**Background**

Schools, studios and small offices want to draw and letter with real pens: addresses, certificates, technical sketches, pages in bound notebooks. A printer can't hold such a pen or take a bound book. They need an XY pen plotter, a desktop drawing robot that is driven by a computer over USB.

**Goals**

- Draw anywhere on an A4 sheet (297 x 210 mm), long side along the machine.
- Draw on work that is larger than A4, and on open notebooks up to 15 mm thick, lying flat on the desk.
- Draw at 250 mm/s and accelerate at 3 m/s², in steps of 0.05 mm or finer.
- Draw a 200 mm square that is out of square by 0.3 mm at most.
- Hold one pen of 8 to 13 mm diameter and up to 50 g, changed by hand without tools.
- Follow a surface that is uneven by 3 mm, and lift the pen 5 mm clear between strokes.

**Constraints**

- Volume: 1,000 a year.
- Mass: 3 kg at most, as it is carried between rooms.
- Desk space when parked: 650 mm wide and 600 mm deep, with cables.
- It stands loose on the desk, and mustn't tip at any reach on a 5 degree slope.
- A sideways push of 25 N on the pen holder at full reach mustn't shift its setting.
- Supply: an outside adapter, 12 V and 24 W, with a 5.5 x 2.1 mm barrel plug.
- Use: indoors, dry, a few hours a day, with people nearby.

The maker is a small equipment firm that assembles and tests in house. Local suppliers offer machining, sheet metal work, moulding, casting, printing, finishing and circuit board assembly, and catalogue parts are easy to get.

The designer's answer:

**Drawing beside the machine**

The notebook and the oversize sheet decide the layout. A gantry with a rail on each side of an A4 sheet would fit the desk space and be stiff, but an open A4 notebook is 420 mm wide and would lie on the rails. Feed rollers can't take a book at all. So the machine stands behind the work and reaches over it: a carriage runs along a base (X), and an arm slides through the carriage toward the user (Y).

The price is overhang, which gives me three load cases at full reach: tipping, droop, and the 25 N push. The push is about what the machine can feel before it slides on its rubber pads.

I want some 35 mm of travel beyond the sheet in each direction. In X, 333 mm of travel, an 87 mm carriage and a 42.3 mm motor width put the motors 462 mm apart. In Y, 245 mm of travel, a 107 mm carriage and two 12 mm end blocks make the arm 376 mm long.

**Rods that cross one bush apart**

Both axes run on pairs of 8 mm hardened shafts with LM8UU ball bushes. The four shafts weigh 0.67 kg. At 12 mm they would weigh 1.5 kg and take the machine past 3 kg. At 6 mm they would bend about three times as much, and I already expect up to 2 mm of droop at the pen. The X rods are 72 mm apart and the Y rods 42 mm.

A carriage milled from solid would start as a block of about 0.75 kg. Instead I set the Y rods exactly 15 mm above the X rods, one bush diameter, so that each Y bush lies across an X bush. Two plates of 2 mm 5052 clamp the four crossings. Each bush sinks 2 mm into a window 10.2 mm wide, which makes the stack 26 mm high. The four spacers are 25.6 mm long, so the screws spring the plates by 0.4 mm. I estimate 0.29 mm of spring for 100 N, which gives about 140 N on each crossing.

The push tests this joint. At full reach the pen is 350 mm ahead of the carriage's middle, and the X bushes lie 21 mm to each side of it: 25 x 350 / (4 x 21) = 104 N across each X bush. A bush climbs out of its window at about 0.93 of the clamping force, or 130 N, without counting friction.

The spacers' spigots fix Y square to X. Their 0.03 mm of play at a radius of 59 mm is 0.03 degrees. With tolerances I allow 0.06 degrees, or 0.2 mm in 200 mm.

**One belt, two motors that stay put**

A motor on the carriage would be simpler to program. It would also add 0.28 kg to the 0.9 kg that X moves, and drag a four-wire lead along. I fix both NEMA 17 steppers on the feet and run one open GT2 belt, 6 mm wide, round both motors, four carriage idlers and an idler at the arm's front. Both ends are clamped at the arm's rear. Motors turning the same way move X, opposed they move Y, and one alone draws a diagonal.

The belt lies between the rod layers. There are 7 mm between the rods' surfaces, so it clears each by 0.5 mm.

Sixteen-tooth pulleys move 32 mm a turn, or 0.01 mm for a sixteenth step. Moving 0.9 kg at 3 m/s² takes 2.7 N, and with friction I allow 8 N. The motor's 0.4 N m on a 5.1 mm radius is 78 N at its full rating. At the drivers' 1 A I expect 55 N held, and 23 N at 250 mm/s on 12 V. A 45 degree line at 250 mm/s is harder, since one motor then feeds belt at 354 mm/s.

**Feet, beam and blocks**

A 450 mm length of 2040 V-slot extrusion joins two feet of 12 mm 6061. The feet are milled, because the rods need reamed bores in true position. Two dowels at each end of the beam set both feet in one plane. The arm's end blocks are milled from the same alloy. The carriage's two plates, the head plate, slide frame, pulley guards and motor plates are laser-cut 5052, folded where needed and machined only at their seats and holes. At 1,000 a year this needs no dies or moulds, and leaves me flat patterns with plain bends.

**A pen that floats**

Droop and uneven paper mean that the pen can't be driven to a fixed height. A small slider on two 3 mm ground rods falls by its own weight, and a micro servo only lifts it. The lift sleeve sits 13 mm from the servo's axis and swings from 10 degrees below level to 50 above: 13 x (sin 10° + sin 50°) = 12.2 mm. Droop, unevenness and clearance need 2 + 3 + 5 = 10 mm. Slide and pen weigh about 0.12 kg, so the servo needs 1.2 N x 13 mm = 0.016 N m, against 0.06 rated.

Two rods rigidly held could bind. The right one guides the slider through two bronze bushes. The left one floats sideways and, with one bush, only stops it turning.

The pen stands in two V seats under an M3 thumb screw on an open steel bow. Finger-tight is about 240 N on a lever of 13.25 mm. In a section of 12 x 2.5 mm that is about 260 MPa. S355 carries this; 5052 would bend.

**Wires that follow**

Only the servo's three wires have to move. They are woven through two arched strips of 0.5 mm polypropylene, from the left foot to the carriage and from there to the head. The right motor's lead returns inside the beam. The controller stands outside the left foot in a clear acrylic case, with the supply and USB sockets and a red stop button toward the user. On lid posts of 16 mm the button's body would meet the modules; posts of 30 mm let it lie above them.

**Building it**

The cross comes first, on the open tray: idlers, spacers, X rods with their bushes, and the slack belt laid in from above. The arm is laid across and the top screwed down evenly. Then come the rear block, beam and feet, and the motors, whose pulleys drop into the belt's loops. The slots of the pulley guards are open below, and pass over the belt's runs. The tails are pulled to about 12 N and clamped. Head, controller and strips follow. The head comes off with two M4 screws once its strip and lead are freed, and the case lid with four M3. Motors and servo unplug.

**Against the brief**

- A4: met, with 333 x 245 mm of travel.
- Larger work and 15 mm notebooks: met. The pen clamp, the head's lowest piece, is 24 mm above the desk, or 22 with droop.
- 250 mm/s and 3 m/s²: to be tested, above all on diagonals.
- Step: met at 0.01 mm while the pen moves one way; to be tested on reversal, where the tip may lag about 0.07 mm from play in its slide. The controller's software, which isn't in the model yet, must add this lag, measured on each machine, whenever X or Y turns back. Rounding to whole steps leaves 0.005 mm at most, so the lag itself may vary by 0.05 - 0.005 = 0.045 mm, more than half of its size. A trial drawing must show that less than 0.05 mm is left.
- Squareness: 0.2 mm expected, to be tested.
- Pens of 8 to 13 mm, without tools: met. In the V seats their fronts stand 16.3 to 21.7 mm from the clamp's back, and the thumb screw's tip can be set from 14.3 to 24 mm.
- Pen of 50 g: met by the servo's torque.
- Follow 3 mm and lift 5 mm: to be tested. The 12.2 mm of lift covers the 10 mm needed if droop stays near 2 mm.
- Mass: estimated at 2.4 kg. A sum over the pieces comes nearer 2.7 kg. Both are under 3 kg; to be weighed.
- Desk space: met, about 585 x 510 mm with leads and the belt's spare tail.
- Tipping: to be tested. I expect the centre of mass 9 mm behind the front edge of the pads, good for about 10 degrees.
- 25 N push: to be tested. At nominal sizes the windows hold 130 N against the 104 N needed. If tolerances take 0.1 mm of the squeeze, they hold about 96 N, which is too little without friction. So the spacers must become 0.05 mm shorter, which raises this to about 112 N.
- Supply: met by sum. Motors 8.6 W, servo 5 W and motion 2 W make about 16 W before losses. That leaves 8 W of the 24 W for the controller, at 1.2 W, and for the losses of drivers, converter and diode.
- Indoors, dry, a few hours a day: life isn't shown. The cable strips are strained by up to 1.0 % at the stops, and need an endurance run before release.
- People nearby: missed, until the idlers are covered and the squeeze is measured and made safe.

Some weak spots stay open. A screwdriver on the thumb screw, beyond about 0.2 N m, starts to bend the bow for good, so a screw without a cross recess must take its place. Rods and belt are bare, and can catch a finger. Where the belt runs onto a motor pulley it would draw one in, so a guard of 1 mm sheet hangs there under each motor plate, with a 4 mm slot for each run of the belt. The four carriage idlers and the idler at the arm's front need covers too, and these have to be worked out: deeper lips on the carriage would stiffen the plates that clamp the bushes, and the front idler enters the carriage by 1.5 mm when the arm is right back. The squeeze between carriage, motor plates and end blocks has to be measured, and the drivers' current lowered until it can't injure, which costs pull on diagonals. There are no limit switches, so the user sets the start position by hand. To pause the job at the computer or pull the plug is too slow with people nearby, so a latching button on the front of the controller case cuts the 12 V to motors and servo. The controller, which is fed ahead of the button, then ends the job, and the start position is set anew. The model below still lacks the idlers' covers, the safe current, the shorter spacers, the thumb screw without a recess and the controller's software, and can't be released until it has them all.

design.py (build123d, millimetres) builds the pieces and their assembly, and ends with product, the parts list, where each made piece names the folder of its shop programs. Its other words: bodies: what moves as one, the first standing still; joins: how the copies of a body hold; joints: a tree, each at 0 in the pose drawn; holds_by: the pair that keeps a setting, or hand, or load; stops: copies that meet at the end of a range; couples: gears, screws, belts and cables; followers: pushed along until they touch; cables: drawn only; order: each copy with the way it comes from, and how far; show: about six seconds of the product at work; comes_out: pulls right out; slings: cloth or cord fast to two bodies; in_place: wound, tied or threaded where it sits; yearly: how many are made in a year; spec: the ratings, loads, sizes and flows of such a product; drives: what moves each axis; tools: tool points with their payload. Part 1 of 3:

FILE: design.py
"""Cross-arm pen plotter for A4: two fixed steppers drive carriage and arm through one open belt, and a servo lifts the pen."""

import math
from itertools import groupby

from build123d import *


# ---------------------------------------------------------------- screw holes
CLEAR = {2: 2.2, 3: 3.4, 4: 4.5, 5: 5.5}
PITCH = {2: 0.4, 3: 0.5, 4: 0.7, 5: 0.8, 12: 1}
RUN_OUT = 3  # pitches that a blind hole is drilled deeper than its thread
EDGE, TURNED_EDGE = 0.4, 0.2  # broken edges and lead-ins of milled and of turned pieces

# ---------------------------------------------------------------- base
PAD_D, PAD_H, PAD_Y = 12, 3, 44  # with the arm right out and a 50 g pen it stands on a slope of 10 degrees
BEAM_L, BEAM_W, BEAM_H, BEAM_R = 450, 40, 20, 1.5  # V-slot 2040
CORE_Y, CORE_D, CORE_TAP = 10, 4.2, 16  # screw cores, tapped M5
V_SLOT = [(4.6, 0), (3.1, 1.5), (3.1, 1.8), (5.5, 1.8), (5.5, 3.4), (2.8, 6.1)]  # half a slot: across, deep
BEAM_HOLLOW = [(6.1, 2.8), (2.7, 6.2), (2.7, 8.2)]  # a quarter of the cable way
BEAM_Z = PAD_H + BEAM_H / 2
DOWEL_D, DOWEL_L, DOWEL_IN = 2.5, 10, 2.3  # two in the upper corners of each end of the beam set both feet in one plane
DOWEL_SLIP = 2.53  # they are tight in the beam, and slip into these reamed holes of the feet
DOWEL_Y, DOWEL_UP, DOWEL_HOLE = BEAM_W / 2 - DOWEL_IN, BEAM_H / 2 - DOWEL_IN, DOWEL_L / 2 + 1
FOOT_W, FOOT_H, FOOT_T = 100, 50, 12
FOOT_TOP = PAD_H + FOOT_H
NOTCH_W, NOTCH_DEEP, NOTCH_R = 20, 20.5, 3.5  # room for the pulley
BEAM_SINK_D, BEAM_SINK = 10, 5.5
CABLE_W, CABLE_SLOT = 7, 16  # the right motor's plug passes upright through this slot and the beam
CABLE_GROOVE, CABLE_LIP_R = 6, 1  # its lead lies in this groove, clear of shaft and pulley
MOUNT_Y, MOUNT_Z, SPARE_Z = 46.5, (13, 43), 33  # M3 holes for the controller
ROD_D, ROD_SEAT, ROD_CHAMFER = 7.99, 8, 0.5  # 8 h6 shaft for LM8UU bushes, in H7 bores
X_ROD_L, X_ROD_Y, X_ROD_Z = BEAM_L + 2 * FOOT_T, 36, 36
MOTOR_X = (BEAM_L + FOOT_T) / 2
PLATE_T, PLATE_SIDE, PLATE_EAR = 6, 18, 34  # motor plate: half lengths of its sides and over its ears
PLATE_SCREW_Y, PLATE_SINK_D, PLATE_SINK, PLATE_TAP = 28, 8, 4.2, 10
PLATE_BORE = 22.1  # for the NEMA 17 pilot
GUARD_T, GUARD_W, GUARD_DROP, GUARD_Y = 1, 38, 18, (9, 20)  # pulley guard; from the motor's axis it begins clear of the pulley, and ends short of the carriage at its stop
GUARD_SLOT_X, GUARD_SLOT = 5, (4, 13)  # for the belt's two runs: wide, and high from the lower edge
MOTOR_Z = FOOT_TOP + PLATE_T

# ---------------------------------------------------------------- NEMA 17 stepper
MOTOR_S, MOTOR_L, MOTOR_HOLES = 42.3, 40, 31
FRONT_CAP, REAR_CAP, CAP_CORNER, STACK_CORNER = 8, 10, 4, 6
STACK_L = MOTOR_L - FRONT_CAP - REAR_CAP
PILOT_D, PILOT_H = 22, 2
SHAFT_D, SHAFT_L, SHAFT_FLAT, SHAFT_FLAT_L = 5, 24, 4.5, 20  # the long flat: one of 15 would end short of the set screw
YOKE_AF, STATOR_BORE, POLE_W, SHOE_T, POLE_GAP = 36.4, 26, 3.6, 1.3, 1.6
FORMER_T, COIL_T, COIL_END = 0.4, 2.4, 3.5
ROTOR_D, ROTOR_TEETH, ROTOR_CUP, ROTOR_MAGNET = 25.8, 50, 9.5, 1
MOTOR_BEARING = (5, 8.5, 16, 5)  # 625ZZ: bore, inner ring, outside, width
MOTOR_BEARING_Z = (-6, -38)
REAR_HOLE, TIE_SINK_D, TIE_SINK, TIE_L = 9, 6.4, 2.6, 32
TAB_W, TAB_OUT, TAB_T, CAP_EDGE = 16, 4, 2.5, 0.5
LEAD_Z, PH_PITCH, PH_MOUTH, PH_END = -34, 2, 26.5, 30.5  # JST PH, six ways
PH_WAYS = (1, 3, 4, 6)  # one coil lies on ways 1 and 3, the other on 4 and 6; 2 and 5 are empty
PH_PLUG, PH_DEEP = (13.6, 3.6), 5
PLUG_GRIP = 0.04  # a socket is this much narrower than its plug

# ---------------------------------------------------------------- belt drive
BELT_PITCH, BELT_W, BELT_BACK, BELT_LAND = 2, 6, 0.376, 0.254  # GT2
CORD_D, CORDS = 0.5, 10  # the glass cords on its pitch line
BELT_TOOTH = [(-0.62, 0), (-0.3, 0.7), (0.3, 0.7), (0.62, 0)]
PULLEY_TEETH, PULLEY_FACE, PULLEY_FLANGE_D, PULLEY_FLANGE, PULLEY_HUB = 16, 7, 13, 1, 6
PULLEY_R = PULLEY_TEETH * BELT_PITCH / (2 * math.pi)
IDLER_BEARING = (3, 5.2, 10, 4)  # F623ZZ
IDLER_FLANGE_D, IDLER_FLANGE, SHIM_T = 11.5, 1, 0.5
IDLER_R = IDLER_BEARING[2] / 2 + BELT_BACK
IDLER_AT = PULLEY_R + IDLER_R
FRONT_IDLER_W, FRONT_IDLER_IN = 8.6, 5  # its axle stands 5 inside the block's rear face
TAIL_KINK, TAIL_R, TAIL_LEFT, TAIL_RIGHT = (5, 20), 230, 10, 28  # spare ends: radii and degrees

# ---------------------------------------------------------------- carriage
CARRIAGE_X = -14
BUSH_D, BUSH_L, BUSH_GROOVES = 15, 24, 16.4  # LM8UU
Y_ROD_X, Y_ROD_Z = 21, X_ROD_Z + BUSH_D  # each Y bush lies across an X bush
Y_BUSH_Y = 31
BELT_Z = (X_ROD_Z + Y_ROD_Z) / 2
CARRIAGE_W, CARRIAGE_L, CARRIAGE_T, CARRIAGE_LIP = 87, 107, 2, 10
X_REACH = MOTOR_X - (MOTOR_S + CARRIAGE_W) / 2  # to each side of the middle, where it meets a motor plate
# Each crossed pair of bushes lies between a window of the tray and one of the top. The spacers are SQUEEZE shorter than this stack, and the
# corner screws draw the top down onto their shoulders. The plates spring, and clamp each pair with about 140 N.
STACK_H, SQUEEZE = 26, 0.4  # drawn before the screws are tight
SPACER_D, SPACER_L, SPACER_TAP = 6, STACK_H - SQUEEZE, 9
SPIGOT_D, SPIGOT_L, SPIGOT_SEAT = 4.47, 1.6, 4.5  # in H7 holes of both plates, they hold Y square to X within 0.06 degrees
CORNER_X, CORNER_Y = 36.5, 46.5
TRAY_Z, TOP_Z = BELT_Z - STACK_H / 2, BELT_Z + STACK_H / 2  # inner faces
WINDOW_W, WINDOW_L, WINDOW_R = 10.2, 25, 0.8  # a bush sinks 2 into its window
LAND_L, RELIEF_W = 6, 11.2  # the tray bears an X bush only under the crossing, so that it can spring without cocking the bush on its rod
TAB_HOLES = (16.8, 10.6)  # M3, round each window of the top; the sheet gives only four threads, which bear 1.9 kN; a strip pulls with 0.3 N at most
IDLER_Z = BELT_Z - IDLER_BEARING[3] - SHIM_T / 2
POST_D, POST_BORE, POST_L, POST_NECK_D, POST_NECK = 8, 3.1, IDLER_Z - TRAY_Z, 5, 1

# ---------------------------------------------------------------- arm
BLOCK_W, BLOCK_T, BLOCK_TOP = 72, 12, 11  # top: above the rods
FRONT_BLOCK_H, REAR_BLOCK_H = 22, 28
FRONT_Y, REAR_Y = -83, 281  # rear faces of the blocks
Y_TRAVEL = (CARRIAGE_L / 2 + BLOCK_T - REAR_Y, -CARRIAGE_L / 2 - FRONT_Y)  # from where it stands, until a block meets the carriage
Y_ROD_L, Y_ROD_PROUD, Y_ROD_PILOT = 377, 2, 8.1  # their front ends stand out of the block, and locate the head plate
WING_X = 31.5  # M4 holes of both blocks
IDLER_GAP_W, IDLER_GAP_R, IDLER_TAP = 20, 3.5, 8
IDLER_ROOF = BELT_Z + FRONT_IDLER_W / 2 + SHIM_T
BELT_SLOT_X, BELT_SLOT_W, BELT_SLOT_H, BELT_SLOT_LEAD, BELT_TURN_R = 3.7, 4, 10.5, 1, 1.6
CLAMP_SCREW_X, CLAMP_SCREW_Z = 10.5, 48.5
BELT_CLAMP_W, BELT_CLAMP_Z, BELT_CLAMP_T = 40.5, (39, 54), 3
JAW_X, JAW_TOP, JAW_H, HEEL_Z, HEEL_H = 7.75, 46.6, 1, 52, 1.55  # the heel leaves the belt 0.55
GROOVE_X, GROOVE_COUNT, GROOVE_R = 9, 6, 0.75

# ---------------------------------------------------------------- head; "out" is forward from the head plate's face
HEAD_W, HEAD_H, HEAD_T, HEAD_Z, HEAD_R = 52, 62, 3, 58, 2
HEAD_Y = FRONT_Y - BLOCK_T - HEAD_T
HEAD_WINDOW = (28, 18)  # between front block and slide frame, to lighten the overhang
SERVO_L, SERVO_W, SERVO_EARS, SERVO_EAR_T, SERVO_HOLES = 22.8, 12.2, 32.3, 2.5, 27.8  # MG90S
SERVO_UP, SERVO_DOWN, SERVO_BOSS_D, SERVO_BOSS, SPLINE_D, SPLINE_H = 6.8, 15.9, 11.6, 4, 4.8, 3
SERVO_X, SERVO_Z, SERVO_OUT, SERVO_PLAY = -5.3, 80.5, -HEAD_T - SERVO_EAR_T, 0.5
SERVO_LEAD = 4 - SERVO_DOWN
HORN_R, HORN_T, HORN_Z, HORN_REST, HORN_SWING = 13, 1.5, SERVO_UP + SERVO_BOSS + 0.5, -10, 60
HORN_TIP, HORN_TIP_R = 18, 2.4  # the servo's own horn, with one hole opened for the M2 screw
SLEEVE_D, SLEEVE_L = 5, 5
COVER_W, COVER_DEEP, COVER_T, COVER_FLANGES = 35, 21.5, 1, 51
COVER_SCREWS, COVER_HOLE, COVER_SLOT = (44, 51), 2.6, (7.5, 53)
FRAME_W, FRAME_T, FRAME_Z, FRAME_SCREWS = 30, 2, (29, 73.5), 28  # its screws end clear of the front block and its idler
FRAME_H, FRAME_MID = FRAME_Z[1] - FRAME_Z[0], sum(FRAME_Z) / 2
Z_ROD_D, Z_ROD_SEAT, Z_ROD_X, Z_ROD_OUT = 2.99, 3, 10, 11  # ground; with 0.01 of play the pen's tip lags 0.07 when it turns back
Z_ROD_PRESS = 2.97  # the right rod is pressed into this seat of the lower flange
Z_ROD_FLOAT, Z_ROD_PLAY = 0.6, 0.4  # the left rod floats sideways, so that the slider can't bind; end play for the frame's two bends
CLIP_GROOVE_D, CLIP_GROOVE, CLIP_T, Z_ROD_END = 2.3, 0.65, 0.6, 1  # DIN 6799 2.3
Z_ROD_L = FRAME_H + Z_ROD_PLAY + 2 * (CLIP_GROOVE + Z_ROD_END)
SLIDER_H, SLIDER_T, SLIDER_Z, SLIDER_SCREWS = 26, 10, 45, 18
Z_BUSH_D, Z_BUSH_L, Z_BUSH_GRIP = 6, 6, 0.025  # sintered bush 3 x 6 x 6, s7 in an H7 bore
# Pressing closes the bushes' bores, so they are sized last, to 3 H7 as drawn: one burnishing mandrel goes through both right bushes in line, then the left
LIFT_T, SHELF_DEEP, SHELF_NOTCH = 1.5, 9, (9, 2.5)
LIFT_OUT = Z_ROD_OUT + SLIDER_T / 2
FRAME_DEEP = LIFT_OUT - 1  # the lift plate runs clear of the frame's flanges
SHELF_Z = SERVO_Z + HORN_R * math.sin(math.radians(HORN_REST)) + SLEEVE_D / 2
CLAMP_POST, CLAMP_POST_TAP = 6, 4.5
CLAMP_OUT = LIFT_OUT + LIFT_T + CLAMP_POST
CLAMP_W, CLAMP_H, CLAMP_T, VEE_OUT, VEE_DEEP, VEE_LAND = 20, 42, 2.5, 13, 5.3, 0.6
BOW_W, BOW_X, BOW_OUT = 12, 14.5, 27  # 0.15 N m on the thumb screw is 240 N: 260 MPa in the bow, which yields at 355 and opens by 0.4
CLAMP_R, VEE_R, BOW_RELIEF = CLAMP_T, 1, CLAMP_T  # inner radius of the bends
CLAMP_HOLE_AT, CLAMP_HOLE_D = (4.5, -3.5), 2
RIVET_BODY, RIVET_SHANK, RIVET_RIM = (7.9, 3.2), 6, (7.4, 0.5)  # round rivet bush M3, as set; its rim bears 1.7 kN
EYE_AF = 5.6  # the bush's shank is spread into the corners of this hexagon, and can't turn
THUMB_L, THUMB_COLLAR, THUMB_HEAD, THUMB_OUT = 16, (5.5, 3), (9, 5.5), 59

# ---------------------------------------------------------------- controller; "out" is leftward from the bracket's outer face
MOUNT_L = 16
BRACKET_W, BRACKET_H, BRACKET_T, BRACKET_R = 100, 67, 3, 6
BRACKET_X, BRACKET_Z = -(X_ROD_L / 2 + MOUNT_L), PAD_H + BRACKET_H / 2
BOARD_W, BOARD_H, BOARD_T, BOARD_R, BOARD_HOLES, BOARD_HOLE = 76, 55, 1.6, 2, (52, 48), 3.2
BOARD_OUT = 6  # the modules are soldered straight in; their uncut pins end 1.6 off the bracket
BOARD_TOP = BOARD_OUT + BOARD_T
LID_POST, LID_W, CASE_T = 30, 90, 3  # the stop button's body lies above the modules
STOP_AT, STOP_D, STOP_HOLE, STOP_HEAD = (-5.5, 28), 12, 12.3, (14, 2)  # along and out on the case front
STOP_THREAD, STOP_L, STOP_NUT = 12, 20, (14, 2)
CASE_W, CASE_H, CASE_DEEP = 84, 62, BOARD_TOP + LID_POST
TENON_W, TENON_PLAY, SIDE_TENON, LONG_TENON = 12, 0.4, 15.5, 23
WALL_PLAY = 0.2  # the lid bears on its posts, not on the walls
VENT_AT, VENT_PITCH, VENT_COUNT, VENT = -17, 6, 4, (28, 3)  # over the drivers
JACK_Y, USB_Y, JACK_X = -14.5, 8, 38.5
JACK_L, JACK_W, JACK_H, JACK_AXIS = 14.5, 9, 11, 6.5  # DC-005, for a 5.5 x 2.1 barrel plug
JACK_TABS = [(-13.7, 0, 90), (-7.7, 0, 90), (-10.7, 4.7, 0)]  # its slots in the board: from the mouth, across, degrees
FRONT_PORTS = [(JACK_Y, BOARD_TOP + JACK_AXIS, 11, 11), (USB_Y, BOARD_TOP + JACK_AXIS, 12, 11)]  # along, out, wide, high
SOCKET_Y = {"left": 12.5, "servo": 0, "right": -12.5}  # JST XH, side entry
XH_PITCH, XH_DEEP, XH_H, XH_PINS, XH_PLUG = 2.5, 11.5, 6.1, 9.2, 2.5
REAR_PORTS = [(0, BOARD_TOP + XH_H / 2, 41, 8)]

# ---------------------------------------------------------------- cable strips
# At the stops the long strip is strained by 0.9 % and the short one by 1.0 %; PP springs back from 1.2 %.
STRIP_W, STRIP_T, STRIP_NECK, STRIP_R, STRIP_SLOT = 17, 0.5, 13, 2, (12, 4.5)
STRIP_Z = TOP_Z + CARRIAGE_T + STRIP_T / 2
BACKING_W, BACKING_H, BACKING_T, BACKING_R, BACKING_SCREWS = 15, 8, 2, 1, 7  # it clamps a strip's root across its width
ANCHOR_Y, ANCHOR_Z, ANCHOR_TAP = 42.5, 22, 7  # the long strip's root, on the outside of the left foot
ROOT_X, ROOT_Z, ROOT_OFF = -19, 67, 5  # the short strip's root, on spacers behind the head plate, clear of the servo's ear
LONG_ARCH = [9, (50, 23), 2, (220, -21), 2, (58, -92.5), 2, (70, -55.5), None, (53, 56), None]  # straights, and (radius, degrees)
LONG_DRIFT = (-235, -180)  # between these x it drifts from the anchor's line to the tab's
LONG_SLOTS = (64, 83, 178, 200, 271, 295, 367, 389)
SHORT_ARCH = [10, (40, 6.5), None, (34, -153), 1, (53, -75), 2, (50, 54), 1, (14.5, 77.5), None]
SHORT_TAPER = (-88, -54)  # between these y it widens from the neck
SHORT_SLOTS = (46, 63, 131, 149, 217, 240, 297, 317)
TAB_END = 5
WIRE_D, SERVO_WIRE_D = 1.3, 1.1

UP, DOWN = (Align.CENTER, Align.CENTER, Align.MIN), (Align.CENTER, Align.CENTER, Align.MAX)
SIDES = (-1, 1)


def grid(x, y):
    """Four points, x and y to each side of the middle."""
    return [(i * x, j * y) for j in SIDES for i in SIDES]


def blind_thread(d, depth):
    """Cuts a tapped hole, and the drilled hole under it."""
    Hole(d / 2, depth)
    Hole((d - PITCH[d]) / 2, depth + RUN_OUT * PITCH[d])


# ================================================================ lines of straights and arcs: belt, strips, bent sheet
def walk(start, heading, steps):
    """The legs (run, x, y, heading, length, curvature) of a line. A step is a length, or (radius, degrees to the left)."""
    legs, run, (x, y), way = [], 0, start, math.radians(heading)
    for step in steps:
        length, curve = (step[0] * abs(math.radians(step[1])), math.copysign(1 / step[0], step[1])) if isinstance(step, tuple) else (step, 0)
        legs.append((run, x, y, way, length, curve))
        run += length
        x, y, way = pose(legs[-1:], run)
    return legs


def pose(legs, s):
    """Point and heading at the run s."""
    run, x, y, way, _, curve = next((leg for leg in legs if s <= leg[0] + leg[4]), legs[-1])
    half = curve * (s - run) / 2
    chord = 2 * math.sin(half) / curve if curve else s - run
    return x + chord * math.cos(way + half), y + chord * math.sin(way + half), way + 2 * half


def spot(legs, s, left=0.0):
    x, y, way = pose(legs, s)
    return x - left * math.sin(way), y + left * math.cos(way)


def length_of(legs):
    return legs[-1][0] + legs[-1][4]


def landed(start, heading, steps, end):
    """The same, with the two straights that are None as long as it takes to reach end."""
    legs = walk(start, heading, [step or 0 for step in steps])
    a, b = [leg[3] for leg, step in zip(legs, steps) if step is None]
    dx, dy = (e - p for e, p in zip(end, spot(legs, length_of(legs))))
    lengths = iter([(dx * math.sin(b) - dy * math.cos(b)) / math.sin(b - a), (dy * math.cos(a) - dx * math.sin(a)) / math.sin(b - a)])
    return walk(start, heading, [step or next(lengths) for step in steps])


def beside(legs, left):
    """Edges that run beside the line."""
    three = [([spot(legs, run + length * f, left) for f in (0, 0.5, 1)], curve) for run, _, _, _, length, curve in legs]
    return [Edge.make_three_point_arc(*p) if curve else Edge.make_line(p[0], p[2]) for p, curve in three]


def band(legs, t):
    """The face of thickness t about the line."""
    ends = [Edge.make_line(spot(legs, s, t / 2), spot(legs, s, -t / 2)) for s in (0, length_of(legs))]
    face = Face(Wire(beside(legs, t / 2) + beside(legs, -t / 2) + ends))
    return face if face.normal_at().Z > 0 else -face


def channel(width, lip, t, radius=None):
    """A U of bent sheet that opens to +y, its floor's inside on y = 0; the inner radius is t, unless given."""
    outer = (radius or t) + t
    bend = (outer - t / 2, 90)
    return band(walk((-(width - t) / 2, lip - t), -90, [lip - outer, bend, width - 2 * outer, bend, lip - outer]), t)


# The belt's pitch line, teeth to its left: left tail, left motor, front idler, right motor, right tail.
CLAMP_LINE = REAR_Y + BELT_BACK
FRONT_IDLER_Y = FRONT_Y - FRONT_IDLER_IN
TAIL_X = BELT_CLAMP_W / 2 + 0.5
left_tail = walk((CARRIAGE_X - TAIL_X, CLAMP_LINE), 180, [(TAIL_KINK[0], -TAIL_KINK[1]), (TAIL_R, -TAIL_LEFT)])
clamped_run, rear_run, front_run = TAIL_X - PULLEY_R - BELT_TURN_R, CLAMP_LINE - BELT_TURN_R - IDLER_AT, -FRONT_IDLER_Y - IDLER_AT
left_run, right_run = MOTOR_X + CARRIAGE_X - IDLER_AT, MOTOR_X - CARRIAGE_X - IDLER_AT
round_idler, round_pulley, round_slot = (IDLER_R, -90), (PULLEY_R, 180), (BELT_TURN_R, -90)
BELT = walk(spot(left_tail, length_of(left_tail)), -TAIL_KINK[1] - TAIL_LEFT, [
    (TAIL_R, TAIL_LEFT), TAIL_KINK, clamped_run, round_slot, rear_run, round_idler,
    left_run, round_pulley, left_run, round_idler,
    front_run, round_pulley, front_run, round_idler,
    right_run, round_pulley, right_run, round_idler,
    rear_run, round_slot, clamped_run, TAIL_KINK, (TAIL_R, TAIL_RIGHT)])
BELT_ALONG = ["arm"] * 5 + ["carriage"] + ["base"] * 3 + ["carriage"] + ["arm"] * 3 + ["carriage"] + ["base"] * 3 + ["carriage"] + ["arm"] * 5  # what each leg lies on
FIRST_GRIP, LAST_GRIP = BELT[2][0] + TAIL_X - GROOVE_X, BELT[-2][0] - TAIL_X + GROOVE_X
TAUT_PITCH = (LAST_GRIP - FIRST_GRIP) / math.floor((LAST_GRIP - FIRST_GRIP) / BELT_PITCH)  # stretched between the clamp's jaws
TEETH_AT = [FIRST_GRIP % TAUT_PITCH + k * TAUT_PITCH for k in range(1, int(length_of(BELT) / TAUT_PITCH) - 1)]


def meshed(leg):
    """The direction, in degrees, from a toothed wheel's axis to a belt tooth that lies on it."""
    middle = leg[0] + leg[4] / 2
    return math.degrees(pose(BELT, min(TEETH_AT, key=lambda s: abs(s - middle)))[2]) - 90


LEFT_MESH, FRONT_MESH, RIGHT_MESH = [meshed(leg) for leg in BELT if abs(leg[5] - 1 / PULLEY_R) < 1e-9]

# The strips are cut flat, and set to these arches over a warm form: the long one in x and z, the short one in y and z.
TAB_X = -Y_ROD_X + TAB_HOLES[0] / 2  # from the middle of the carriage
ROOT_Y = HEAD_Y + HEAD_T + ROOT_OFF
LONG_LINE = landed((-(X_ROD_L + STRIP_T) / 2, ANCHOR_Z - BACKING_H / 2), 90, LONG_ARCH, (CARRIAGE_X + TAB_X + TAB_END, STRIP_Z))
SHORT_LINE = landed((ROOT_Y + STRIP_T / 2, ROOT_Z - BACKING_H / 2), 90, SHORT_ARCH, (-Y_BUSH_Y + TAB_HOLES[1] / 2 + TAB_END, STRIP_Z))


def ramp(at, between, first, last):
    return first + (last - first) * min(max((at - between[0]) / (between[1] - between[0]), 0), 1)


def long_strip_across(x):
    """Middle and width of the long strip."""
    return ramp(x, LONG_DRIFT, ANCHOR_Y, Y_BUSH_Y), STRIP_W


def short_strip_across(y):
    return ramp(y, SHORT_TAPER, ROOT_X, TAB_X), ramp(y, SHORT_TAPER, STRIP_NECK, STRIP_W)


# Holes of the strips: run, across, diameter
BACKING_HOLES = [s * BACKING_SCREWS / 2 for s in SIDES]
LONG_HOLES = [(BACKING_H / 2, ANCHOR_Y + u, CLEAR[3]) for u in BACKING_HOLES] + [
    (length_of(LONG_LINE) - TAB_END - back, Y_BUSH_Y + s * TAB_HOLES[1] / 2, CLEAR[3]) for back in (0, TAB_HOLES[0]) for s in SIDES]
SHORT_HOLES = [(BACKING_H / 2, ROOT_X + u, CLEAR[3]) for u in BACKING_HOLES] + [(length_of(SHORT_LINE) - TAB_END - back, TAB_X, CLEAR[3]) for back in (0, TAB_HOLES[1])]


# ================================================================ base
def beam_section():
    slot = [(-u, -v) for u, v in V_SLOT] + [(u, -v) for u, v in V_SLOT[::-1]]
    half = BEAM_HOLLOW[::-1] + [(u, -v) for u, v in BEAM_HOLLOW]
    with BuildSketch() as section:
        RectangleRounded(BEAM_W, BEAM_H, BEAM_R)
        mouths = [Location((s * CORE_Y, up * BEAM_H / 2), 90 - 90 * up) for s in SIDES for up in SIDES]
        with Locations(*mouths, *[Location((s * BEAM_W / 2, 0), -90 * s) for s in SIDES]):
            Polygon(*slot, align=None, mode=Mode.SUBTRACT)
        Polygon(*(half + [(-u, -v) for u, v in half])[::-1], align=None, mode=Mode.SUBTRACT)
        with GridLocations(2 * CORE_Y, 0, 2, 1):
            Circle(CORE_D / 2, mode=Mode.SUBTRACT)
    return section.sketch


def make_beam():
    with BuildPart() as beam:
        with BuildSketch(Plane.YZ):
            add(beam_section())
        extrude(amount=BEAM_L / 2, both=True)
        for s in SIDES:
            with Locations(Plane((s * BEAM_L / 2, 0, 0), (0, s, 0), (s, 0, 0))):
                with GridLocations(2 * CORE_Y, 0, 2, 1):
                    Hole(5 / 2, CORE_TAP)
                with Locations((0, DOWEL_UP)), GridLocations(2 * DOWEL_Y, 0, 2, 1):
                    CounterSinkHole(DOWEL_D / 2, DOWEL_D / 2 + TURNED_EDGE, DOWEL_HOLE, 90)
    return beam.part


def notched(width, y0, y1, gap, floor, radius):
    """A rectangle from y0 to y1, with a round-cornered gap that opens at y1 and ends at floor."""
    with BuildSketch() as outline:
        with Locations((0, (y0 + y1) / 2)):
            Rectangle(width, abs(y1 - y0))
        with Locations((0, y1)):
            RectangleRounded(gap, 2 * abs(y1 - floor), radius, mode=Mode.SUBTRACT)
    return outline.sketch


def foot_outline():
    return notched(FOOT_W, 0, FOOT_H, NOTCH_W, FOOT_H - NOTCH_DEEP, NOTCH_R)


def cable_ways():
    with BuildSketch() as ways:
        with Locations((0, BEAM_H / 2)):
            SlotOverall(CABLE_SLOT, CABLE_W, rotation=90)
        with Locations((0, FOOT_H - NOTCH_DEEP)):
            SlotOverall(2 * CABLE_GROOVE, CABLE_W, rotation=90)
    return ways.sketch


def foot_section():
    with BuildSketch() as section:
        add(foot_outline())
        add(cable_ways(), mode=Mode.SUBTRACT)
        fillet(section.vertices().filter_by(lambda v: math.dist((abs(v.X), v.Y), (CABLE_W / 2, FOOT_H - NOTCH_DEEP)) < 0.01), CABLE_LIP_R)
    return section.sketch


FOOT_RODS = [(s * X_ROD_Y, X_ROD_Z - PAD_H) for s in SIDES]
FOOT_BEAM = [(s * CORE_Y, BEAM_H / 2) for s in SIDES]
FOOT_DOWELS = [(s * DOWEL_Y, BEAM_H / 2 + DOWEL_UP) for s in SIDES]
FOOT_ANCHOR = [(u - ANCHOR_Y, ANCHOR_Z - PAD_H) for u in BACKING_HOLES]
FOOT_MOUNTS = [(s * MOUNT_Y, z - PAD_H) for z in MOUNT_Z for s in SIDES] + [(MOUNT_Y, SPARE_Z - PAD_H)]


def break_edges(part):
    """The edges of a plate's two faces."""
    faces = part.faces().filter_by(Plane.XY).sort_by(Axis.Z)
    return faces[0].edges() + faces[-1].edges()


def both_faces(points, t):
    """The two mouths of holes through a plate of thickness t."""
    return [Pos(x, y, z) * Rot(turn, 0, 0) for x, y in points for z, turn in ((t, 0), (0, 180))]


def make_foot():
    """Its outer face is z = FOOT_T."""
    with BuildPart() as foot:
        extrude(foot_section(), FOOT_T)
        chamfer(break_edges(foot), EDGE)
        with Locations(*both_faces(FOOT_RODS, FOOT_T)):
            CounterSinkHole(ROD_SEAT / 2, ROD_SEAT / 2 + EDGE, FOOT_T, 90)
        with Locations(*[Pos(x, y) * Rot(180, 0, 0) for x, y in FOOT_DOWELS]):
            CounterSinkHole(DOWEL_SLIP / 2, DOWEL_SLIP / 2 + EDGE, DOWEL_HOLE, 90)
        with Locations((0, 0, FOOT_T)):
            with Locations(*FOOT_BEAM):
                CounterBoreHole(CLEAR[5] / 2, BEAM_SINK_D / 2, BEAM_SINK, FOOT_T)
            with Locations(*FOOT_MOUNTS):
                Hole(3 / 2, FOOT_T)
            with Locations(*FOOT_ANCHOR):
                blind_thread(3, ANCHOR_TAP)
        with Locations(Plane((0, FOOT_H, FOOT_T / 2), (1, 0, 0), (0, 1, 0))):
            with GridLocations(2 * X_ROD_Y, 0, 2, 1):
                Hole(4 / 2, FOOT_TOP - X_ROD_Z)
            with GridLocations(2 * PLATE_SCREW_Y, 0, 2, 1):
                blind_thread(4, PLATE_TAP)
    return foot.part


def rod(length):
    with BuildPart() as shaft:
        Cylinder(ROD_D / 2, length, align=UP)
        chamfer(shaft.edges().filter_by(GeomType.CIRCLE), ROD_CHAMFER)
    return shaft.part


def make_x_rod():
    return rod(X_ROD_L)


def make_y_rod():
    return rod(Y_ROD_L)


def motor_plate_outline():
    half = [(FOOT_T / 2, -PLATE_EAR), (MOTOR_S / 2, -PLATE_SIDE), (MOTOR_S / 2, PLATE_SIDE), (FOOT_T / 2, PLATE_EAR)]
    with BuildSketch() as outline:
        Polygon(*half, *[(-x, -y) for x, y in half], align=None)
    return outline.sketch


def make_pulley_guard():
    """Its flange lies on z = 0 under the motor plate; y runs from the motor's axis toward the carriage, z down."""
    near, far = GUARD_Y
    with BuildPart() as guard:
        with BuildSketch(Plane.YZ):
            add(band(walk((far, GUARD_T / 2), 180, [far - near - 2 * GUARD_T, (1.5 * GUARD_T, -90), GUARD_DROP - 2 * GUARD_T]), GUARD_T))
        extrude(amount=GUARD_W / 2, both=True)
        with Locations(*[(s * MOTOR_HOLES / 2, MOTOR_HOLES / 2) for s in SIDES]):
            Hole(CLEAR[3] / 2)
        with Locations(*[(s * GUARD_SLOT_X, near, GUARD_DROP) for s in SIDES]):
            Box(GUARD_SLOT[0], 4 * GUARD_T, 2 * GUARD_SLOT[1], mode=Mode.SUBTRACT)
    return guard.part


def make_motor_plate():
    with BuildPart() as plate:
        extrude(motor_plate_outline(), PLATE_T)
        chamfer(plate.edges().group_by(Axis.Z)[-1], EDGE)
        with Locations((0, 0, PLATE_T)):
            CounterSinkHole(PLATE_BORE / 2, PLATE_BORE / 2 + EDGE, PLATE_T, 90)
            with GridLocations(MOTOR_HOLES, MOTOR_HOLES, 2, 2):
                Hole(CLEAR[3] / 2, PLATE_T)
            with GridLocations(0, 2 * PLATE_SCREW_Y, 1, 2):
                CounterBoreHole(CLEAR[4] / 2, PLATE_SINK_D / 2, PLATE_SINK, PLATE_T)
    return plate.part


# ================================================================ carriage
Y_BUSHES, X_BUSHES = grid(Y_ROD_X, Y_BUSH_Y), grid(Y_ROD_X, X_ROD_Y)
CORNERS, IDLERS = grid(CORNER_X, CORNER_Y), grid(IDLER_AT, IDLER_AT)
TOP_TAPS = [(x + u, y + v) for x, y in Y_BUSHES for u, v in grid(TAB_HOLES[0] / 2, TAB_HOLES[1] / 2)]


def windows(places, turn, left_on=0):
    with BuildSketch() as sketch, Locations(*places):
        RectangleRounded(WINDOW_W - 2 * left_on, WINDOW_L - 2 * left_on, WINDOW_R, rotation=turn)
    return sketch.sketch


def tray_windows(left_on=0):
    """Wider toward both ends, which leaves a land in the middle of each side."""
    with BuildSketch() as sketch:
        add(windows(X_BUSHES, 90, left_on))
        with Locations(*X_BUSHES), GridLocations((WINDOW_L + LAND_L) / 2, 0, 2, 1):
            RectangleRounded((WINDOW_L - LAND_L) / 2, RELIEF_W, WINDOW_R)
    return sketch.sketch


def make_carriage_top():
    """Its underside is z = 0."""
    with BuildPart() as top:
        with BuildSketch(Plane((0, 0, 0), (1, 0, 0), (0, 1, 0))):
            add(channel(CARRIAGE_W, CARRIAGE_LIP, CARRIAGE_T))
        extrude(amount=CARRIAGE_L / 2, both=True)
        with BuildSketch():
            add(windows(Y_BUSHES, 0))
            with Locations(*CORNERS):
                Circle(SPIGOT_SEAT / 2)
            with Locations(*TOP_TAPS):
                Circle(3 / 2)
        extrude(amount=CARRIAGE_T, mode=Mode.SUBTRACT)
    return top.part


def make_carriage_tray():
    """The inside of its floor is z = 0."""
    with BuildPart() as tray:
        with BuildSketch(Plane.YZ):
            add(channel(CARRIAGE_L, CARRIAGE_LIP, CARRIAGE_T))
        extrude(amount=CARRIAGE_W / 2, both=True)
        with BuildSketch():
            add(tray_windows())
            with Locations(*CORNERS):
                Circle(SPIGOT_SEAT / 2)
            with Locations(*IDLERS):
                Circle(CLEAR[3] / 2)
        extrude(amount=-CARRIAGE_T, mode=Mode.SUBTRACT)
    return tray.part


def make_carriage_spacer():
    """Its lower shoulder is z = 0."""
    with BuildPart() as spacer:
        Cylinder(SPACER_D / 2, SPACER_L, align=UP)
        with Locations((0, 0, SPACER_L / 2)):
            Cylinder(SPIGOT_D / 2, SPACER_L + 2 * SPIGOT_L)
        ends = spacer.edges().filter_by(GeomType.CIRCLE).sort_by(Axis.Z)
        chamfer([ends[0], ends[-1]], TURNED_EDGE)
        with Locations(Pos(0, 0, SPACER_L + SPIGOT_L), Pos(0, 0, -SPIGOT_L) * Rot(180, 0, 0)):
            blind_thread(3, SPACER_TAP)
    return spacer.part


def make_idler_post():
    # Its neck bears on the inner ring alone
    with BuildPart() as post:
        Cylinder(POST_D / 2, POST_L - POST_NECK, align=UP)
        chamfer(post.edges().filter_by(GeomType.CIRCLE).sort_by(Axis.Z)[-1], TURNED_EDGE)
        Cylinder(POST_NECK_D / 2, POST_L, align=UP)
        Hole(POST_BORE / 2)
    return post.part


# ================================================================ arm: x across, y up from the rods, z forward from the rear face
BLOCK_RODS, BLOCK_WINGS = [(s * Y_ROD_X, 0) for s in SIDES], [(s * WING_X, 0) for s in SIDES]
BLOCK_CLAMP = [(s * CLAMP_SCREW_X, CLAMP_SCREW_Z - Y_ROD_Z) for s in SIDES]
BELT_SLOTS = [(s * BELT_SLOT_X, BELT_Z - Y_ROD_Z) for s in SIDES]


def front_block_outline():
    return notched(BLOCK_W, BLOCK_TOP, BLOCK_TOP - FRONT_BLOCK_H, IDLER_GAP_W, IDLER_ROOF - Y_ROD_Z, IDLER_GAP_R)


def rear_block_outline():
    with BuildSketch() as outline:
        with Locations((0, BLOCK_TOP - REAR_BLOCK_H / 2)):
            Rectangle(BLOCK_W, REAR_BLOCK_H)
    return outline.sketch


def belt_slots():
    with BuildSketch() as slots, Locations(*BELT_SLOTS):
        SlotOverall(BELT_SLOT_H, BELT_SLOT_W, rotation=90)
    return slots.sketch


def end_block(outline):
    with BuildPart() as block:
        extrude(outline, BLOCK_T)
        chamfer(break_edges(block), EDGE)
        with Locations(*both_faces(BLOCK_RODS, BLOCK_T)):
            CounterSinkHole(ROD_SEAT / 2, ROD_SEAT / 2 + EDGE, BLOCK_T, 90)
        with Locations(*BLOCK_WINGS):
            Hole(4 / 2)
        with Locations(Plane((0, BLOCK_TOP, BLOCK_T / 2), (1, 0, 0), (0, 1, 0))), GridLocations(2 * Y_ROD_X, 0, 2, 1):
            Hole(4 / 2, BLOCK_TOP)
    return block.part


def make_front_block():
    with BuildPart() as block:
        add(end_block(front_block_outline()))
        with Locations(Plane((0, IDLER_ROOF - Y_ROD_Z, FRONT_IDLER_IN), (1, 0, 0), (0, -1, 0))):
            blind_thread(3, IDLER_TAP)
    return block.part


def make_rear_block():
    with BuildPart() as block:
        add(end_block(rear_block_outline()))
        with Locations(*BLOCK_CLAMP):
            Hole(3 / 2)
        extrude(belt_slots(), BLOCK_T, mode=Mode.SUBTRACT)
        mouths = block.faces().sort_by(Axis.Z)[0].inner_wires().filter_by(lambda wire: len(wire.edges()) > 1 and abs(wire.center().X) < CLAMP_SCREW_X - 1)
        chamfer([edge for wire in mouths for edge in wire.edges()], BELT_SLOT_LEAD)  # the belt turns outward over these
    return block.part


GROOVES = [s * (GROOVE_X + k * BELT_PITCH) for s in SIDES for k in range(GROOVE_COUNT)]


def make_belt_clamp():
    """y up from its screws, its back on z = 0."""
    # Two toothed jaws press the belt, and a heel bears on the block
    low, high = (z - CLAMP_SCREW_Z for z in BELT_CLAMP_Z)
    corner = (Align.CENTER, Align.MIN, Align.MIN)
    with BuildPart() as clamp:
        with Locations((0, low, 0)):
            Box(BELT_CLAMP_W, high - low, BELT_CLAMP_T, align=corner)
            with GridLocations(BELT_CLAMP_W / 2 + JAW_X, 0, 2, 1):
                Box(BELT_CLAMP_W / 2 - JAW_X, JAW_TOP - BELT_CLAMP_Z[0], BELT_CLAMP_T + JAW_H, align=corner)
        with Locations((0, HEEL_Z - CLAMP_SCREW_Z, 0)):
            Box(BELT_CLAMP_W, BELT_CLAMP_Z[1] - HEEL_Z, BELT_CLAMP_T + HEEL_H, align=corner)
        with BuildSketch(Plane.XZ), Locations(*[(x, BELT_CLAMP_T + JAW_H) for x in GROOVES]):
            Circle(GROOVE_R)
        extrude(amount=-low, mode=Mode.SUBTRACT)
        with GridLocations(2 * CLAMP_SCREW_X, 0, 2, 1):
            Hole(CLEAR[3] / 2)
    return clamp.part


# ================================================================ head: x across, y up, z forward
HEAD_WINGS = [(s * WING_X, Y_ROD_Z - HEAD_Z) for s in SIDES]
HEAD_PILOTS = [(s * Y_ROD_X, Y_ROD_Z - HEAD_Z) for s in SIDES]
HEAD_COVER = grid(COVER_SCREWS[0] / 2, COVER_SCREWS[1] / 2)
HEAD_TAPS = {2: [(s * SERVO_HOLES / 2, SERVO_Z - HEAD_Z) for s in SIDES] + HEAD_COVER,
             3: [(0, FRAME_MID + s * FRAME_SCREWS / 2 - HEAD_Z) for s in SIDES] + [(ROOT_X + u, ROOT_Z - HEAD_Z) for u in BACKING_HOLES]}


def head_plate_blank():
    with BuildSketch() as blank:
        Rectangle(HEAD_W, HEAD_H)
        with Locations((0, Y_ROD_Z + BLOCK_TOP - FRONT_BLOCK_H / 2 - HEAD_Z)):
            Rectangle(BLOCK_W, FRONT_BLOCK_H)
        fillet(blank.vertices(), HEAD_R)
        with Locations((0, SERVO_Z - HEAD_Z)):
            RectangleRounded(SERVO_L + SERVO_PLAY, SERVO_W + SERVO_PLAY, SERVO_PLAY, mode=Mode.SUBTRACT)
        with Locations((0, Y_ROD_Z - HEAD_Z)):
            RectangleRounded(*HEAD_WINDOW, HEAD_R, mode=Mode.SUBTRACT)
        with Locations(*HEAD_WINGS):
            Circle(CLEAR[4] / 2, mode=Mode.SUBTRACT)
    return blank.sketch


def make_head_plate():
    with BuildPart() as plate:
        extrude(head_plate_blank(), HEAD_T)
        with Locations(*HEAD_PILOTS):
            Hole(Y_ROD_PILOT / 2)
        for d, points in HEAD_TAPS.items():
            with Locations(*points):
                Hole(d / 2)
    return plate.part


def floating_seat():
    with BuildSketch() as seat, Locations((-Z_ROD_X, 0)):
        SlotOverall(Z_ROD_SEAT + Z_ROD_FLOAT, Z_ROD_SEAT)
    return seat.sketch


ROD_PLANE = Plane((0, 0, Z_ROD_OUT), (1, 0, 0), (0, 1, 0))


def make_slide_frame():
    """Its back lies on z = 0."""
    # A bent channel under the cover holds both Z rods
    with BuildPart() as frame:
        with BuildSketch(Plane.YZ), Locations((0, FRAME_T)):
            add(channel(FRAME_H, FRAME_DEEP, FRAME_T))
        extrude(amount=FRAME_W / 2, both=True)
        with GridLocations(0, FRAME_SCREWS, 1, 2):
            Hole(CLEAR[3] / 2)
        with Locations(ROD_PLANE), Locations((Z_ROD_X, 0)):
            Hole(Z_ROD_PRESS / 2)
            Cylinder(Z_ROD_SEAT / 2, FRAME_H, align=UP, mode=Mode.SUBTRACT)
        extrude(ROD_PLANE * floating_seat(), FRAME_H, both=True, mode=Mode.SUBTRACT)
    return frame.part


def make_z_rod():
    with BuildPart() as shaft:
        Cylinder(Z_ROD_D / 2, Z_ROD_L, align=UP)
        chamfer(shaft.edges().filter_by(GeomType.CIRCLE), TURNED_EDGE)
        with Locations((0, 0, Z_ROD_END), (0, 0, Z_ROD_L - Z_ROD_END - CLIP_GROOVE)):
            Cylinder(Z_ROD_D, CLIP_GROOVE, align=UP, mode=Mode.SUBTRACT)
            Cylinder(CLIP_GROOVE_D / 2, CLIP_GROOVE, align=UP)
    return shaft.part


SLIDER_BORES = [(s * Z_ROD_X, 0) for s in SIDES]


def make_slider():
    """Its bores run along z, its front looks to -y."""
    # The right bore takes two bushes, which guide it; the left takes one, which keeps it from turning
    with BuildPart() as slider:
        Box(FRAME_W, SLIDER_T, SLIDER_H, align=UP)
        with Locations(*both_faces(SLIDER_BORES, SLIDER_H)):
            CounterSinkHole(Z_BUSH_D / 2, Z_BUSH_D / 2 + EDGE, SLIDER_H, 90)
        with Locations(Plane((0, 0, SLIDER_H / 2), (1, 0, 0), (0, -1, 0))), GridLocations(0, SLIDER_SCREWS, 1, 2):
            Hole(3 / 2)
    return slider.part


LIFT_WEB = SHELF_Z - SLIDER_Z + SLIDER_H / 2 - LIFT_T  # straight, below the bend


def make_lift_plate():
    """Its back lies on the slider at z = 0; the shelf reaches back over the lift sleeve."""
    with BuildPart() as plate:
        with BuildSketch(Plane.YZ):
            add(band(walk((-SLIDER_H / 2, LIFT_T / 2), 0, [LIFT_WEB, (1.5 * LIFT_T, -90), SHELF_DEEP - 2 * LIFT_T]), LIFT_T))
        extrude(amount=FRAME_W / 2, both=True)
        with GridLocations(0, SLIDER_SCREWS, 1, 2):
            Hole(CLEAR[3] / 2)
        with BuildSketch(Plane((SERVO_X, SHELF_Z - SLIDER_Z, LIFT_T - SHELF_DEEP), (1, 0, 0), (0, 1, 0))):
            RectangleRounded(SHELF_NOTCH[0], 2 * SHELF_NOTCH[1], LIFT_T)  # clears the horn's hub
        extrude(amount=LIFT_T, mode=Mode.SUBTRACT)
    return plate.part


COVER_FLATS = ((COVER_FLANGES - COVER_W) / 2 - COVER_T, COVER_DEEP - 4 * COVER_T, COVER_W - 4 * COVER_T)  # flange, side, front


def make_slide_cover():
    flange, side, front = COVER_FLATS
    out, back = (1.5 * COVER_T, 90), (1.5 * COVER_T, -90)
    with BuildPart() as cover:
        with BuildSketch(Plane.XZ):
            add(band(walk((-COVER_FLANGES / 2, COVER_T / 2), 0, [flange, out, side, back, front, back, side, out, flange]), COVER_T))
        extrude(amount=HEAD_H / 2, both=True)
        with BuildSketch():
            Rectangle(*COVER_SLOT)
            with GridLocations(*COVER_SCREWS, 2, 2):
                Circle(COVER_HOLE / 2)
        extrude(amount=COVER_DEEP, mode=Mode.SUBTRACT)
    return cover.part


CLAMP_BEND = CLAMP_R + CLAMP_T
BOW_FLATS = (BOW_X - CLAMP_BEND, BOW_OUT - 2 * CLAMP_BEND, BOW_X - CLAMP_BEND)  # from the middle, the side, back to the screw


def vee():
    """The notch of a seat, its mouth on y = 0."""
    with BuildSketch() as notch:
        Polygon((0, -VEE_DEEP), (CLAMP_W / 2 - VEE_LAND, 0), (VEE_LAND - CLAMP_W / 2, 0), align=None)
        fillet(notch.vertices().sort_by(Axis.Y)[0], VEE_R)
    return notch.sketch


def clamp_cut_outs():
    with BuildSketch() as cuts:
        with Locations((CLAMP_W / 2, 0)), GridLocations(0, BOW_W + BOW_RELIEF, 1, 2):
            SlotCenterToCenter(CLAMP_W - 2 * BOW_FLATS[0], BOW_RELIEF)
        with GridLocations(0, SLIDER_SCREWS, 1, 2):
            Circle(CLEAR[3] / 2)
        with Locations(CLAMP_HOLE_AT):
            Circle(CLAMP_HOLE_D / 2)
    return cuts.sketch


def clamp_eye():
    with BuildSketch() as eye:
        RegularPolygon(EYE_AF / 2, 6, major_radius=False, rotation=30)
    return eye.sketch


def make_pen_clamp():
    """Two V seats, and a bow that carries the thumb screw; its back lies on z = 0."""
    bend = (CLAMP_R + CLAMP_T / 2, 90)
    with BuildPart() as clamp:
        with BuildSketch(Plane.YZ), Locations((0, CLAMP_T)):
            add(channel(CLAMP_H, VEE_OUT, CLAMP_T, CLAMP_R))
        extrude(amount=CLAMP_W / 2, both=True)
        with BuildSketch(Plane.XZ), Locations((0, VEE_OUT)):
            add(vee())
        extrude(amount=CLAMP_H, both=True, mode=Mode.SUBTRACT)
        with BuildSketch(Plane.XZ):
            add(band(walk((0, CLAMP_T / 2), 0, [BOW_FLATS[0], bend, BOW_FLATS[1], bend, BOW_FLATS[2]]), CLAMP_T))
        extrude(amount=BOW_W / 2, both=True)
        with Locations((0, 0, BOW_OUT)):
            Cylinder(BOW_W / 2, CLAMP_T, align=DOWN)
        extrude(Pos(0, 0, BOW_OUT) * clamp_eye(), -CLAMP_T, mode=Mode.SUBTRACT)
        extrude(clamp_cut_outs(), CLAMP_BEND, mode=Mode.SUBTRACT)
    return clamp.part


def tube(bore, outside, length):
    with BuildPart() as part:
        Cylinder(outside / 2, length, align=UP)
        Hole(bore / 2)
    return part.part


def make_lift_sleeve():
    return tube(CLEAR[2], SLEEVE_D, SLEEVE_L)


# ================================================================ controller: x toward the front, y up, z out
BRACKET_MOUNTS = [(MOUNT_Y, z - BRACKET_Z) for z in MOUNT_Z] + [(-MOUNT_Y, MOUNT_Z[0] - BRACKET_Z)]  # the long strip rises past the fourth corner
BOARD_SCREWS = grid(BOARD_HOLES[0] / 2, BOARD_HOLES[1] / 2)


def case_panel(width):
    """Bracket or lid, with mortises for the walls."""
    with BuildSketch() as panel:
        RectangleRounded(width, BRACKET_H, BRACKET_R)
        with GridLocations(CASE_W - CASE_T, 2 * SIDE_TENON, 2, 2):
            Rectangle(CASE_T + TENON_PLAY, TENON_W + TENON_PLAY, mode=Mode.SUBTRACT)
        with GridLocations(2 * LONG_TENON, CASE_H - CASE_T, 2, 2):
            Rectangle(TENON_W + TENON_PLAY, CASE_T + TENON_PLAY, mode=Mode.SUBTRACT)
    return panel.sketch


def make_controller_bracket():
    with BuildPart() as bracket:
        extrude(case_panel(BRACKET_W), BRACKET_T)
        with Locations(*BRACKET_MOUNTS):
            Hole(CLEAR[3] / 2)
        with Locations(*BOARD_SCREWS):  # the board's screws stay in it as studs
            Hole(3 / 2)
    return bracket.part


def make_case_lid():
    with BuildPart() as lid:
        with BuildSketch():
            add(case_panel(LID_W))
            with Locations(*BOARD_SCREWS):
                Circle(CLEAR[3] / 2, mode=Mode.SUBTRACT)
            with Locations((VENT_AT, 0)), GridLocations(VENT_PITCH, 0, VENT_COUNT, 1):
                SlotOverall(*VENT, rotation=90, mode=Mode.SUBTRACT)
        extrude(amount=CASE_T)
    return lid.part


def case_wall(length, tenon, ports=()):
    """x along the wall, y out from the bracket."""
    with BuildPart() as wall:
        with BuildSketch():
            Rectangle(length, CASE_DEEP - WALL_PLAY, align=(Align.CENTER, Align.MIN))
            with Locations((0, -BRACKET_T)), GridLocations(2 * tenon, 0, 2, 1):
                Rectangle(TENON_W, BRACKET_T + CASE_DEEP + CASE_T, align=(Align.CENTER, Align.MIN))
            for along, out, wide, high in ports:
                with Locations((along, out)):
                    RectangleRounded(wide, high, 1, mode=Mode.SUBTRACT)
        extrude(amount=CASE_T)
    return wall.part


def make_case_front():
    with BuildPart() as front:
        add(case_wall(CASE_H, SIDE_TENON, FRONT_PORTS))
        with Locations(STOP_AT):
            Hole(STOP_HOLE / 2)
    return front.part

def make_case_rear():
    return case_wall(CASE_H, SIDE_TENON, REAR_PORTS)


def make_case_side():
    return case_wall(CASE_W - 2 * (CASE_T + TENON_PLAY), LONG_TENON)


def make_controller_board():
    with BuildPart() as board:
        with BuildSketch():
            RectangleRounded(BOARD_W, BOARD_H, BOARD_R)
            with Locations(*BOARD_SCREWS):
                Circle(BOARD_HOLE / 2, mode=Mode.SUBTRACT)
            with Locations(*[Location((JACK_X + x, JACK_Y + y), turn) for x, y, turn in JACK_TABS]):
                SlotOverall(3, 1, mode=Mode.SUBTRACT)
        extrude(amount=BOARD_T)
    return board.part


# ================================================================ cable strips: the arch lies in x and y, and z runs across
def strip(line, across, bounds, holes, slots):
    def face_at(s, z):
        x, y, way = pose(line, s)
        return Plane((x, y, z), (math.cos(way), math.sin(way), 0), (-math.sin(way), math.cos(way), 0))

    reach = [bounds[0] - length_of(line), *bounds, bounds[1] + length_of(line)]
    with BuildPart() as part:
        extrude(band(line, STRIP_T), MOUNT_Y + STRIP_W, both=True)
        with BuildSketch(Plane.XZ):
            Polygon(*[(x, across(x)[0] + s * across(x)[1] / 2) for s in SIDES for x in reach[::-s]], align=None)
        extrude(amount=length_of(line), both=True, mode=Mode.INTERSECT)
        fillet(part.edges().filter_by(lambda edge: edge.length < 2 * STRIP_T and math.dist(tuple(edge.center())[:2], spot(line, length_of(line))) < 0.01), STRIP_R)
        for s, z, d in holes:
            with Locations(face_at(s, z)):
                Cylinder(d / 2, 2 * STRIP_T, mode=Mode.SUBTRACT)
        for s in slots:
            with BuildSketch(face_at(s, across(pose(line, s)[0])[0])):
                SlotOverall(*STRIP_SLOT)
            extrude(amount=3 * STRIP_T, both=True, mode=Mode.SUBTRACT)
    return part.part


def make_long_strip():
    return strip(LONG_LINE, lambda x: (-long_strip_across(x)[0], STRIP_W), LONG_DRIFT, [(s, -y, d) for s, y, d in LONG_HOLES], LONG_SLOTS)


def make_short_strip():
    return strip(SHORT_LINE, short_strip_across, SHORT_TAPER, SHORT_HOLES, SHORT_SLOTS)


def make_strip_backing():
    with BuildPart() as backing:
        with BuildSketch():
            RectangleRounded(BACKING_W, BACKING_H, BACKING_R)
            with GridLocations(BACKING_SCREWS, 0, 2, 1):
                Circle(CLEAR[3] / 2, mode=Mode.SUBTRACT)
        extrude(amount=BACKING_T)
    return backing.part


# ================================================================ bought: stepper, its flange on z = 0, its socket toward -y
def motor_block(top, tall, corner):
    with BuildPart() as block:
        with Locations((0, 0, top)):
            Box(MOTOR_S, MOTOR_S, tall, align=DOWN)
        chamfer(block.edges().filter_by(Axis.Z), corner)
        with GridLocations(MOTOR_HOLES, MOTOR_HOLES, 2, 2):
            Cylinder(3 / 2, 2 * MOTOR_L, mode=Mode.SUBTRACT)
    return block.part


def octagon(across_flats):
    with BuildSketch() as shape:
        RegularPolygon(across_flats / 2, 8, major_radius=False, rotation=22.5)
    return shape.sketch


def make_motor_front_cap():
    _, _, outside, width = MOTOR_BEARING
    with BuildPart() as cap:
        add(motor_block(0, FRONT_CAP, CAP_CORNER))
        Cylinder(PILOT_D / 2, PILOT_H, align=UP)
        extrude(Pos(0, 0, -FRONT_CAP) * octagon(YOKE_AF), COIL_END + 0.5, mode=Mode.SUBTRACT)
        with Locations((0, 0, MOTOR_BEARING_Z[0])):
            Cylinder(outside / 2 + 2, width, align=UP)
            Cylinder(outside / 2, width, align=UP, mode=Mode.SUBTRACT)
        Hole(REAR_HOLE / 2)
    return cap.part


def make_motor_rear_cap():
    _, _, outside, width = MOTOR_BEARING
    with BuildPart() as cap:
        add(motor_block(REAR_CAP - MOTOR_L, REAR_CAP, CAP_CORNER))
        chamfer(cap.faces().sort_by(Axis.Z)[0].outer_wire().edges(), CAP_EDGE)
        extrude(Pos(0, 0, REAR_CAP - MOTOR_L) * octagon(YOKE_AF), -COIL_END - 0.5, mode=Mode.SUBTRACT)
        with Locations((0, 0, MOTOR_BEARING_Z[1] - SHIM_T)):
            Cylinder(outside / 2 + 2, width + SHIM_T, align=UP)
            Cylinder(outside / 2, width + SHIM_T, align=UP, mode=Mode.SUBTRACT)
        with Locations((0, -MOTOR_S / 2, -MOTOR_L)):
            Box(TAB_W, 2 * TAB_OUT, REAR_CAP, align=UP, mode=Mode.SUBTRACT)
            Box(TAB_W, 2 * TAB_OUT, TAB_T, align=UP)
        with Locations((0, 0, -MOTOR_L)), GridLocations(MOTOR_HOLES, MOTOR_HOLES, 2, 2):
            Cylinder(TIE_SINK_D / 2, TIE_SINK, align=UP, mode=Mode.SUBTRACT)
        Hole(REAR_HOLE / 2)
    return cap.part


def make_motor_stator():
    with BuildPart() as stator:
        add(motor_block(-FRONT_CAP, STACK_L, STACK_CORNER))
        with BuildSketch(Plane.XY.offset(-FRONT_CAP)):  # the winding slots and the bore, which leave eight toothed poles
            add(octagon(YOKE_AF))
            Circle(STATOR_BORE / 2 + SHOE_T, mode=Mode.SUBTRACT)
            with PolarLocations(0, 4, 0, 180):
                Rectangle(MOTOR_S, POLE_W, mode=Mode.SUBTRACT)
            Circle(STATOR_BORE / 2)
            with PolarLocations(STATOR_BORE / 2, 8, 22.5):
                Rectangle(3 * SHOE_T, POLE_GAP)
            for tooth in range(-2, 3):
                with PolarLocations(STATOR_BORE / 2, 8, tooth * 360 / ROTOR_TEETH):
                    Rectangle(1, 0.8)
        extrude(amount=-STACK_L, mode=Mode.SUBTRACT)
    return stator.part


def round_poles(wall, gap, inner, outer):
    """Eight sleeves of that wall round the poles, gap clear of them."""
    with BuildPart() as sleeves:
        for k in range(8):
            with BuildSketch(Plane.YZ.rotated((0, 0, 45 * k)).offset(inner)), Locations((0, -FRONT_CAP - STACK_L / 2)):
                RectangleRounded(POLE_W + 2 * (gap + wall), STACK_L + 2 * (gap + wall), wall)
                Rectangle(POLE_W + 2 * gap, STACK_L + 2 * gap, mode=Mode.SUBTRACT)
            extrude(amount=outer - inner)
    return sleeves.part


def make_motor_former():
    with BuildPart() as former:
        with BuildSketch(Plane.XY.offset(COIL_END - FRONT_CAP)):
            add(octagon(YOKE_AF))
            add(octagon(YOKE_AF - 2 * FORMER_T), mode=Mode.SUBTRACT)
        extrude(amount=-STACK_L - 2 * COIL_END)
        with Locations((0, 0, -FRONT_CAP)), PolarLocations(0, 4, 0, 180):
            Box(MOTOR_S, POLE_W, STACK_L, align=DOWN, mode=Mode.SUBTRACT)
        add(round_poles(FORMER_T, 0, STATOR_BORE / 2 + SHOE_T, (YOKE_AF - FORMER_T) / 2))
    return former.part


def make_motor_coils():
    return round_poles(COIL_T, FORMER_T, STATOR_BORE / 2 + SHOE_T + FORMER_T, YOKE_AF / 2 - 3 * FORMER_T)
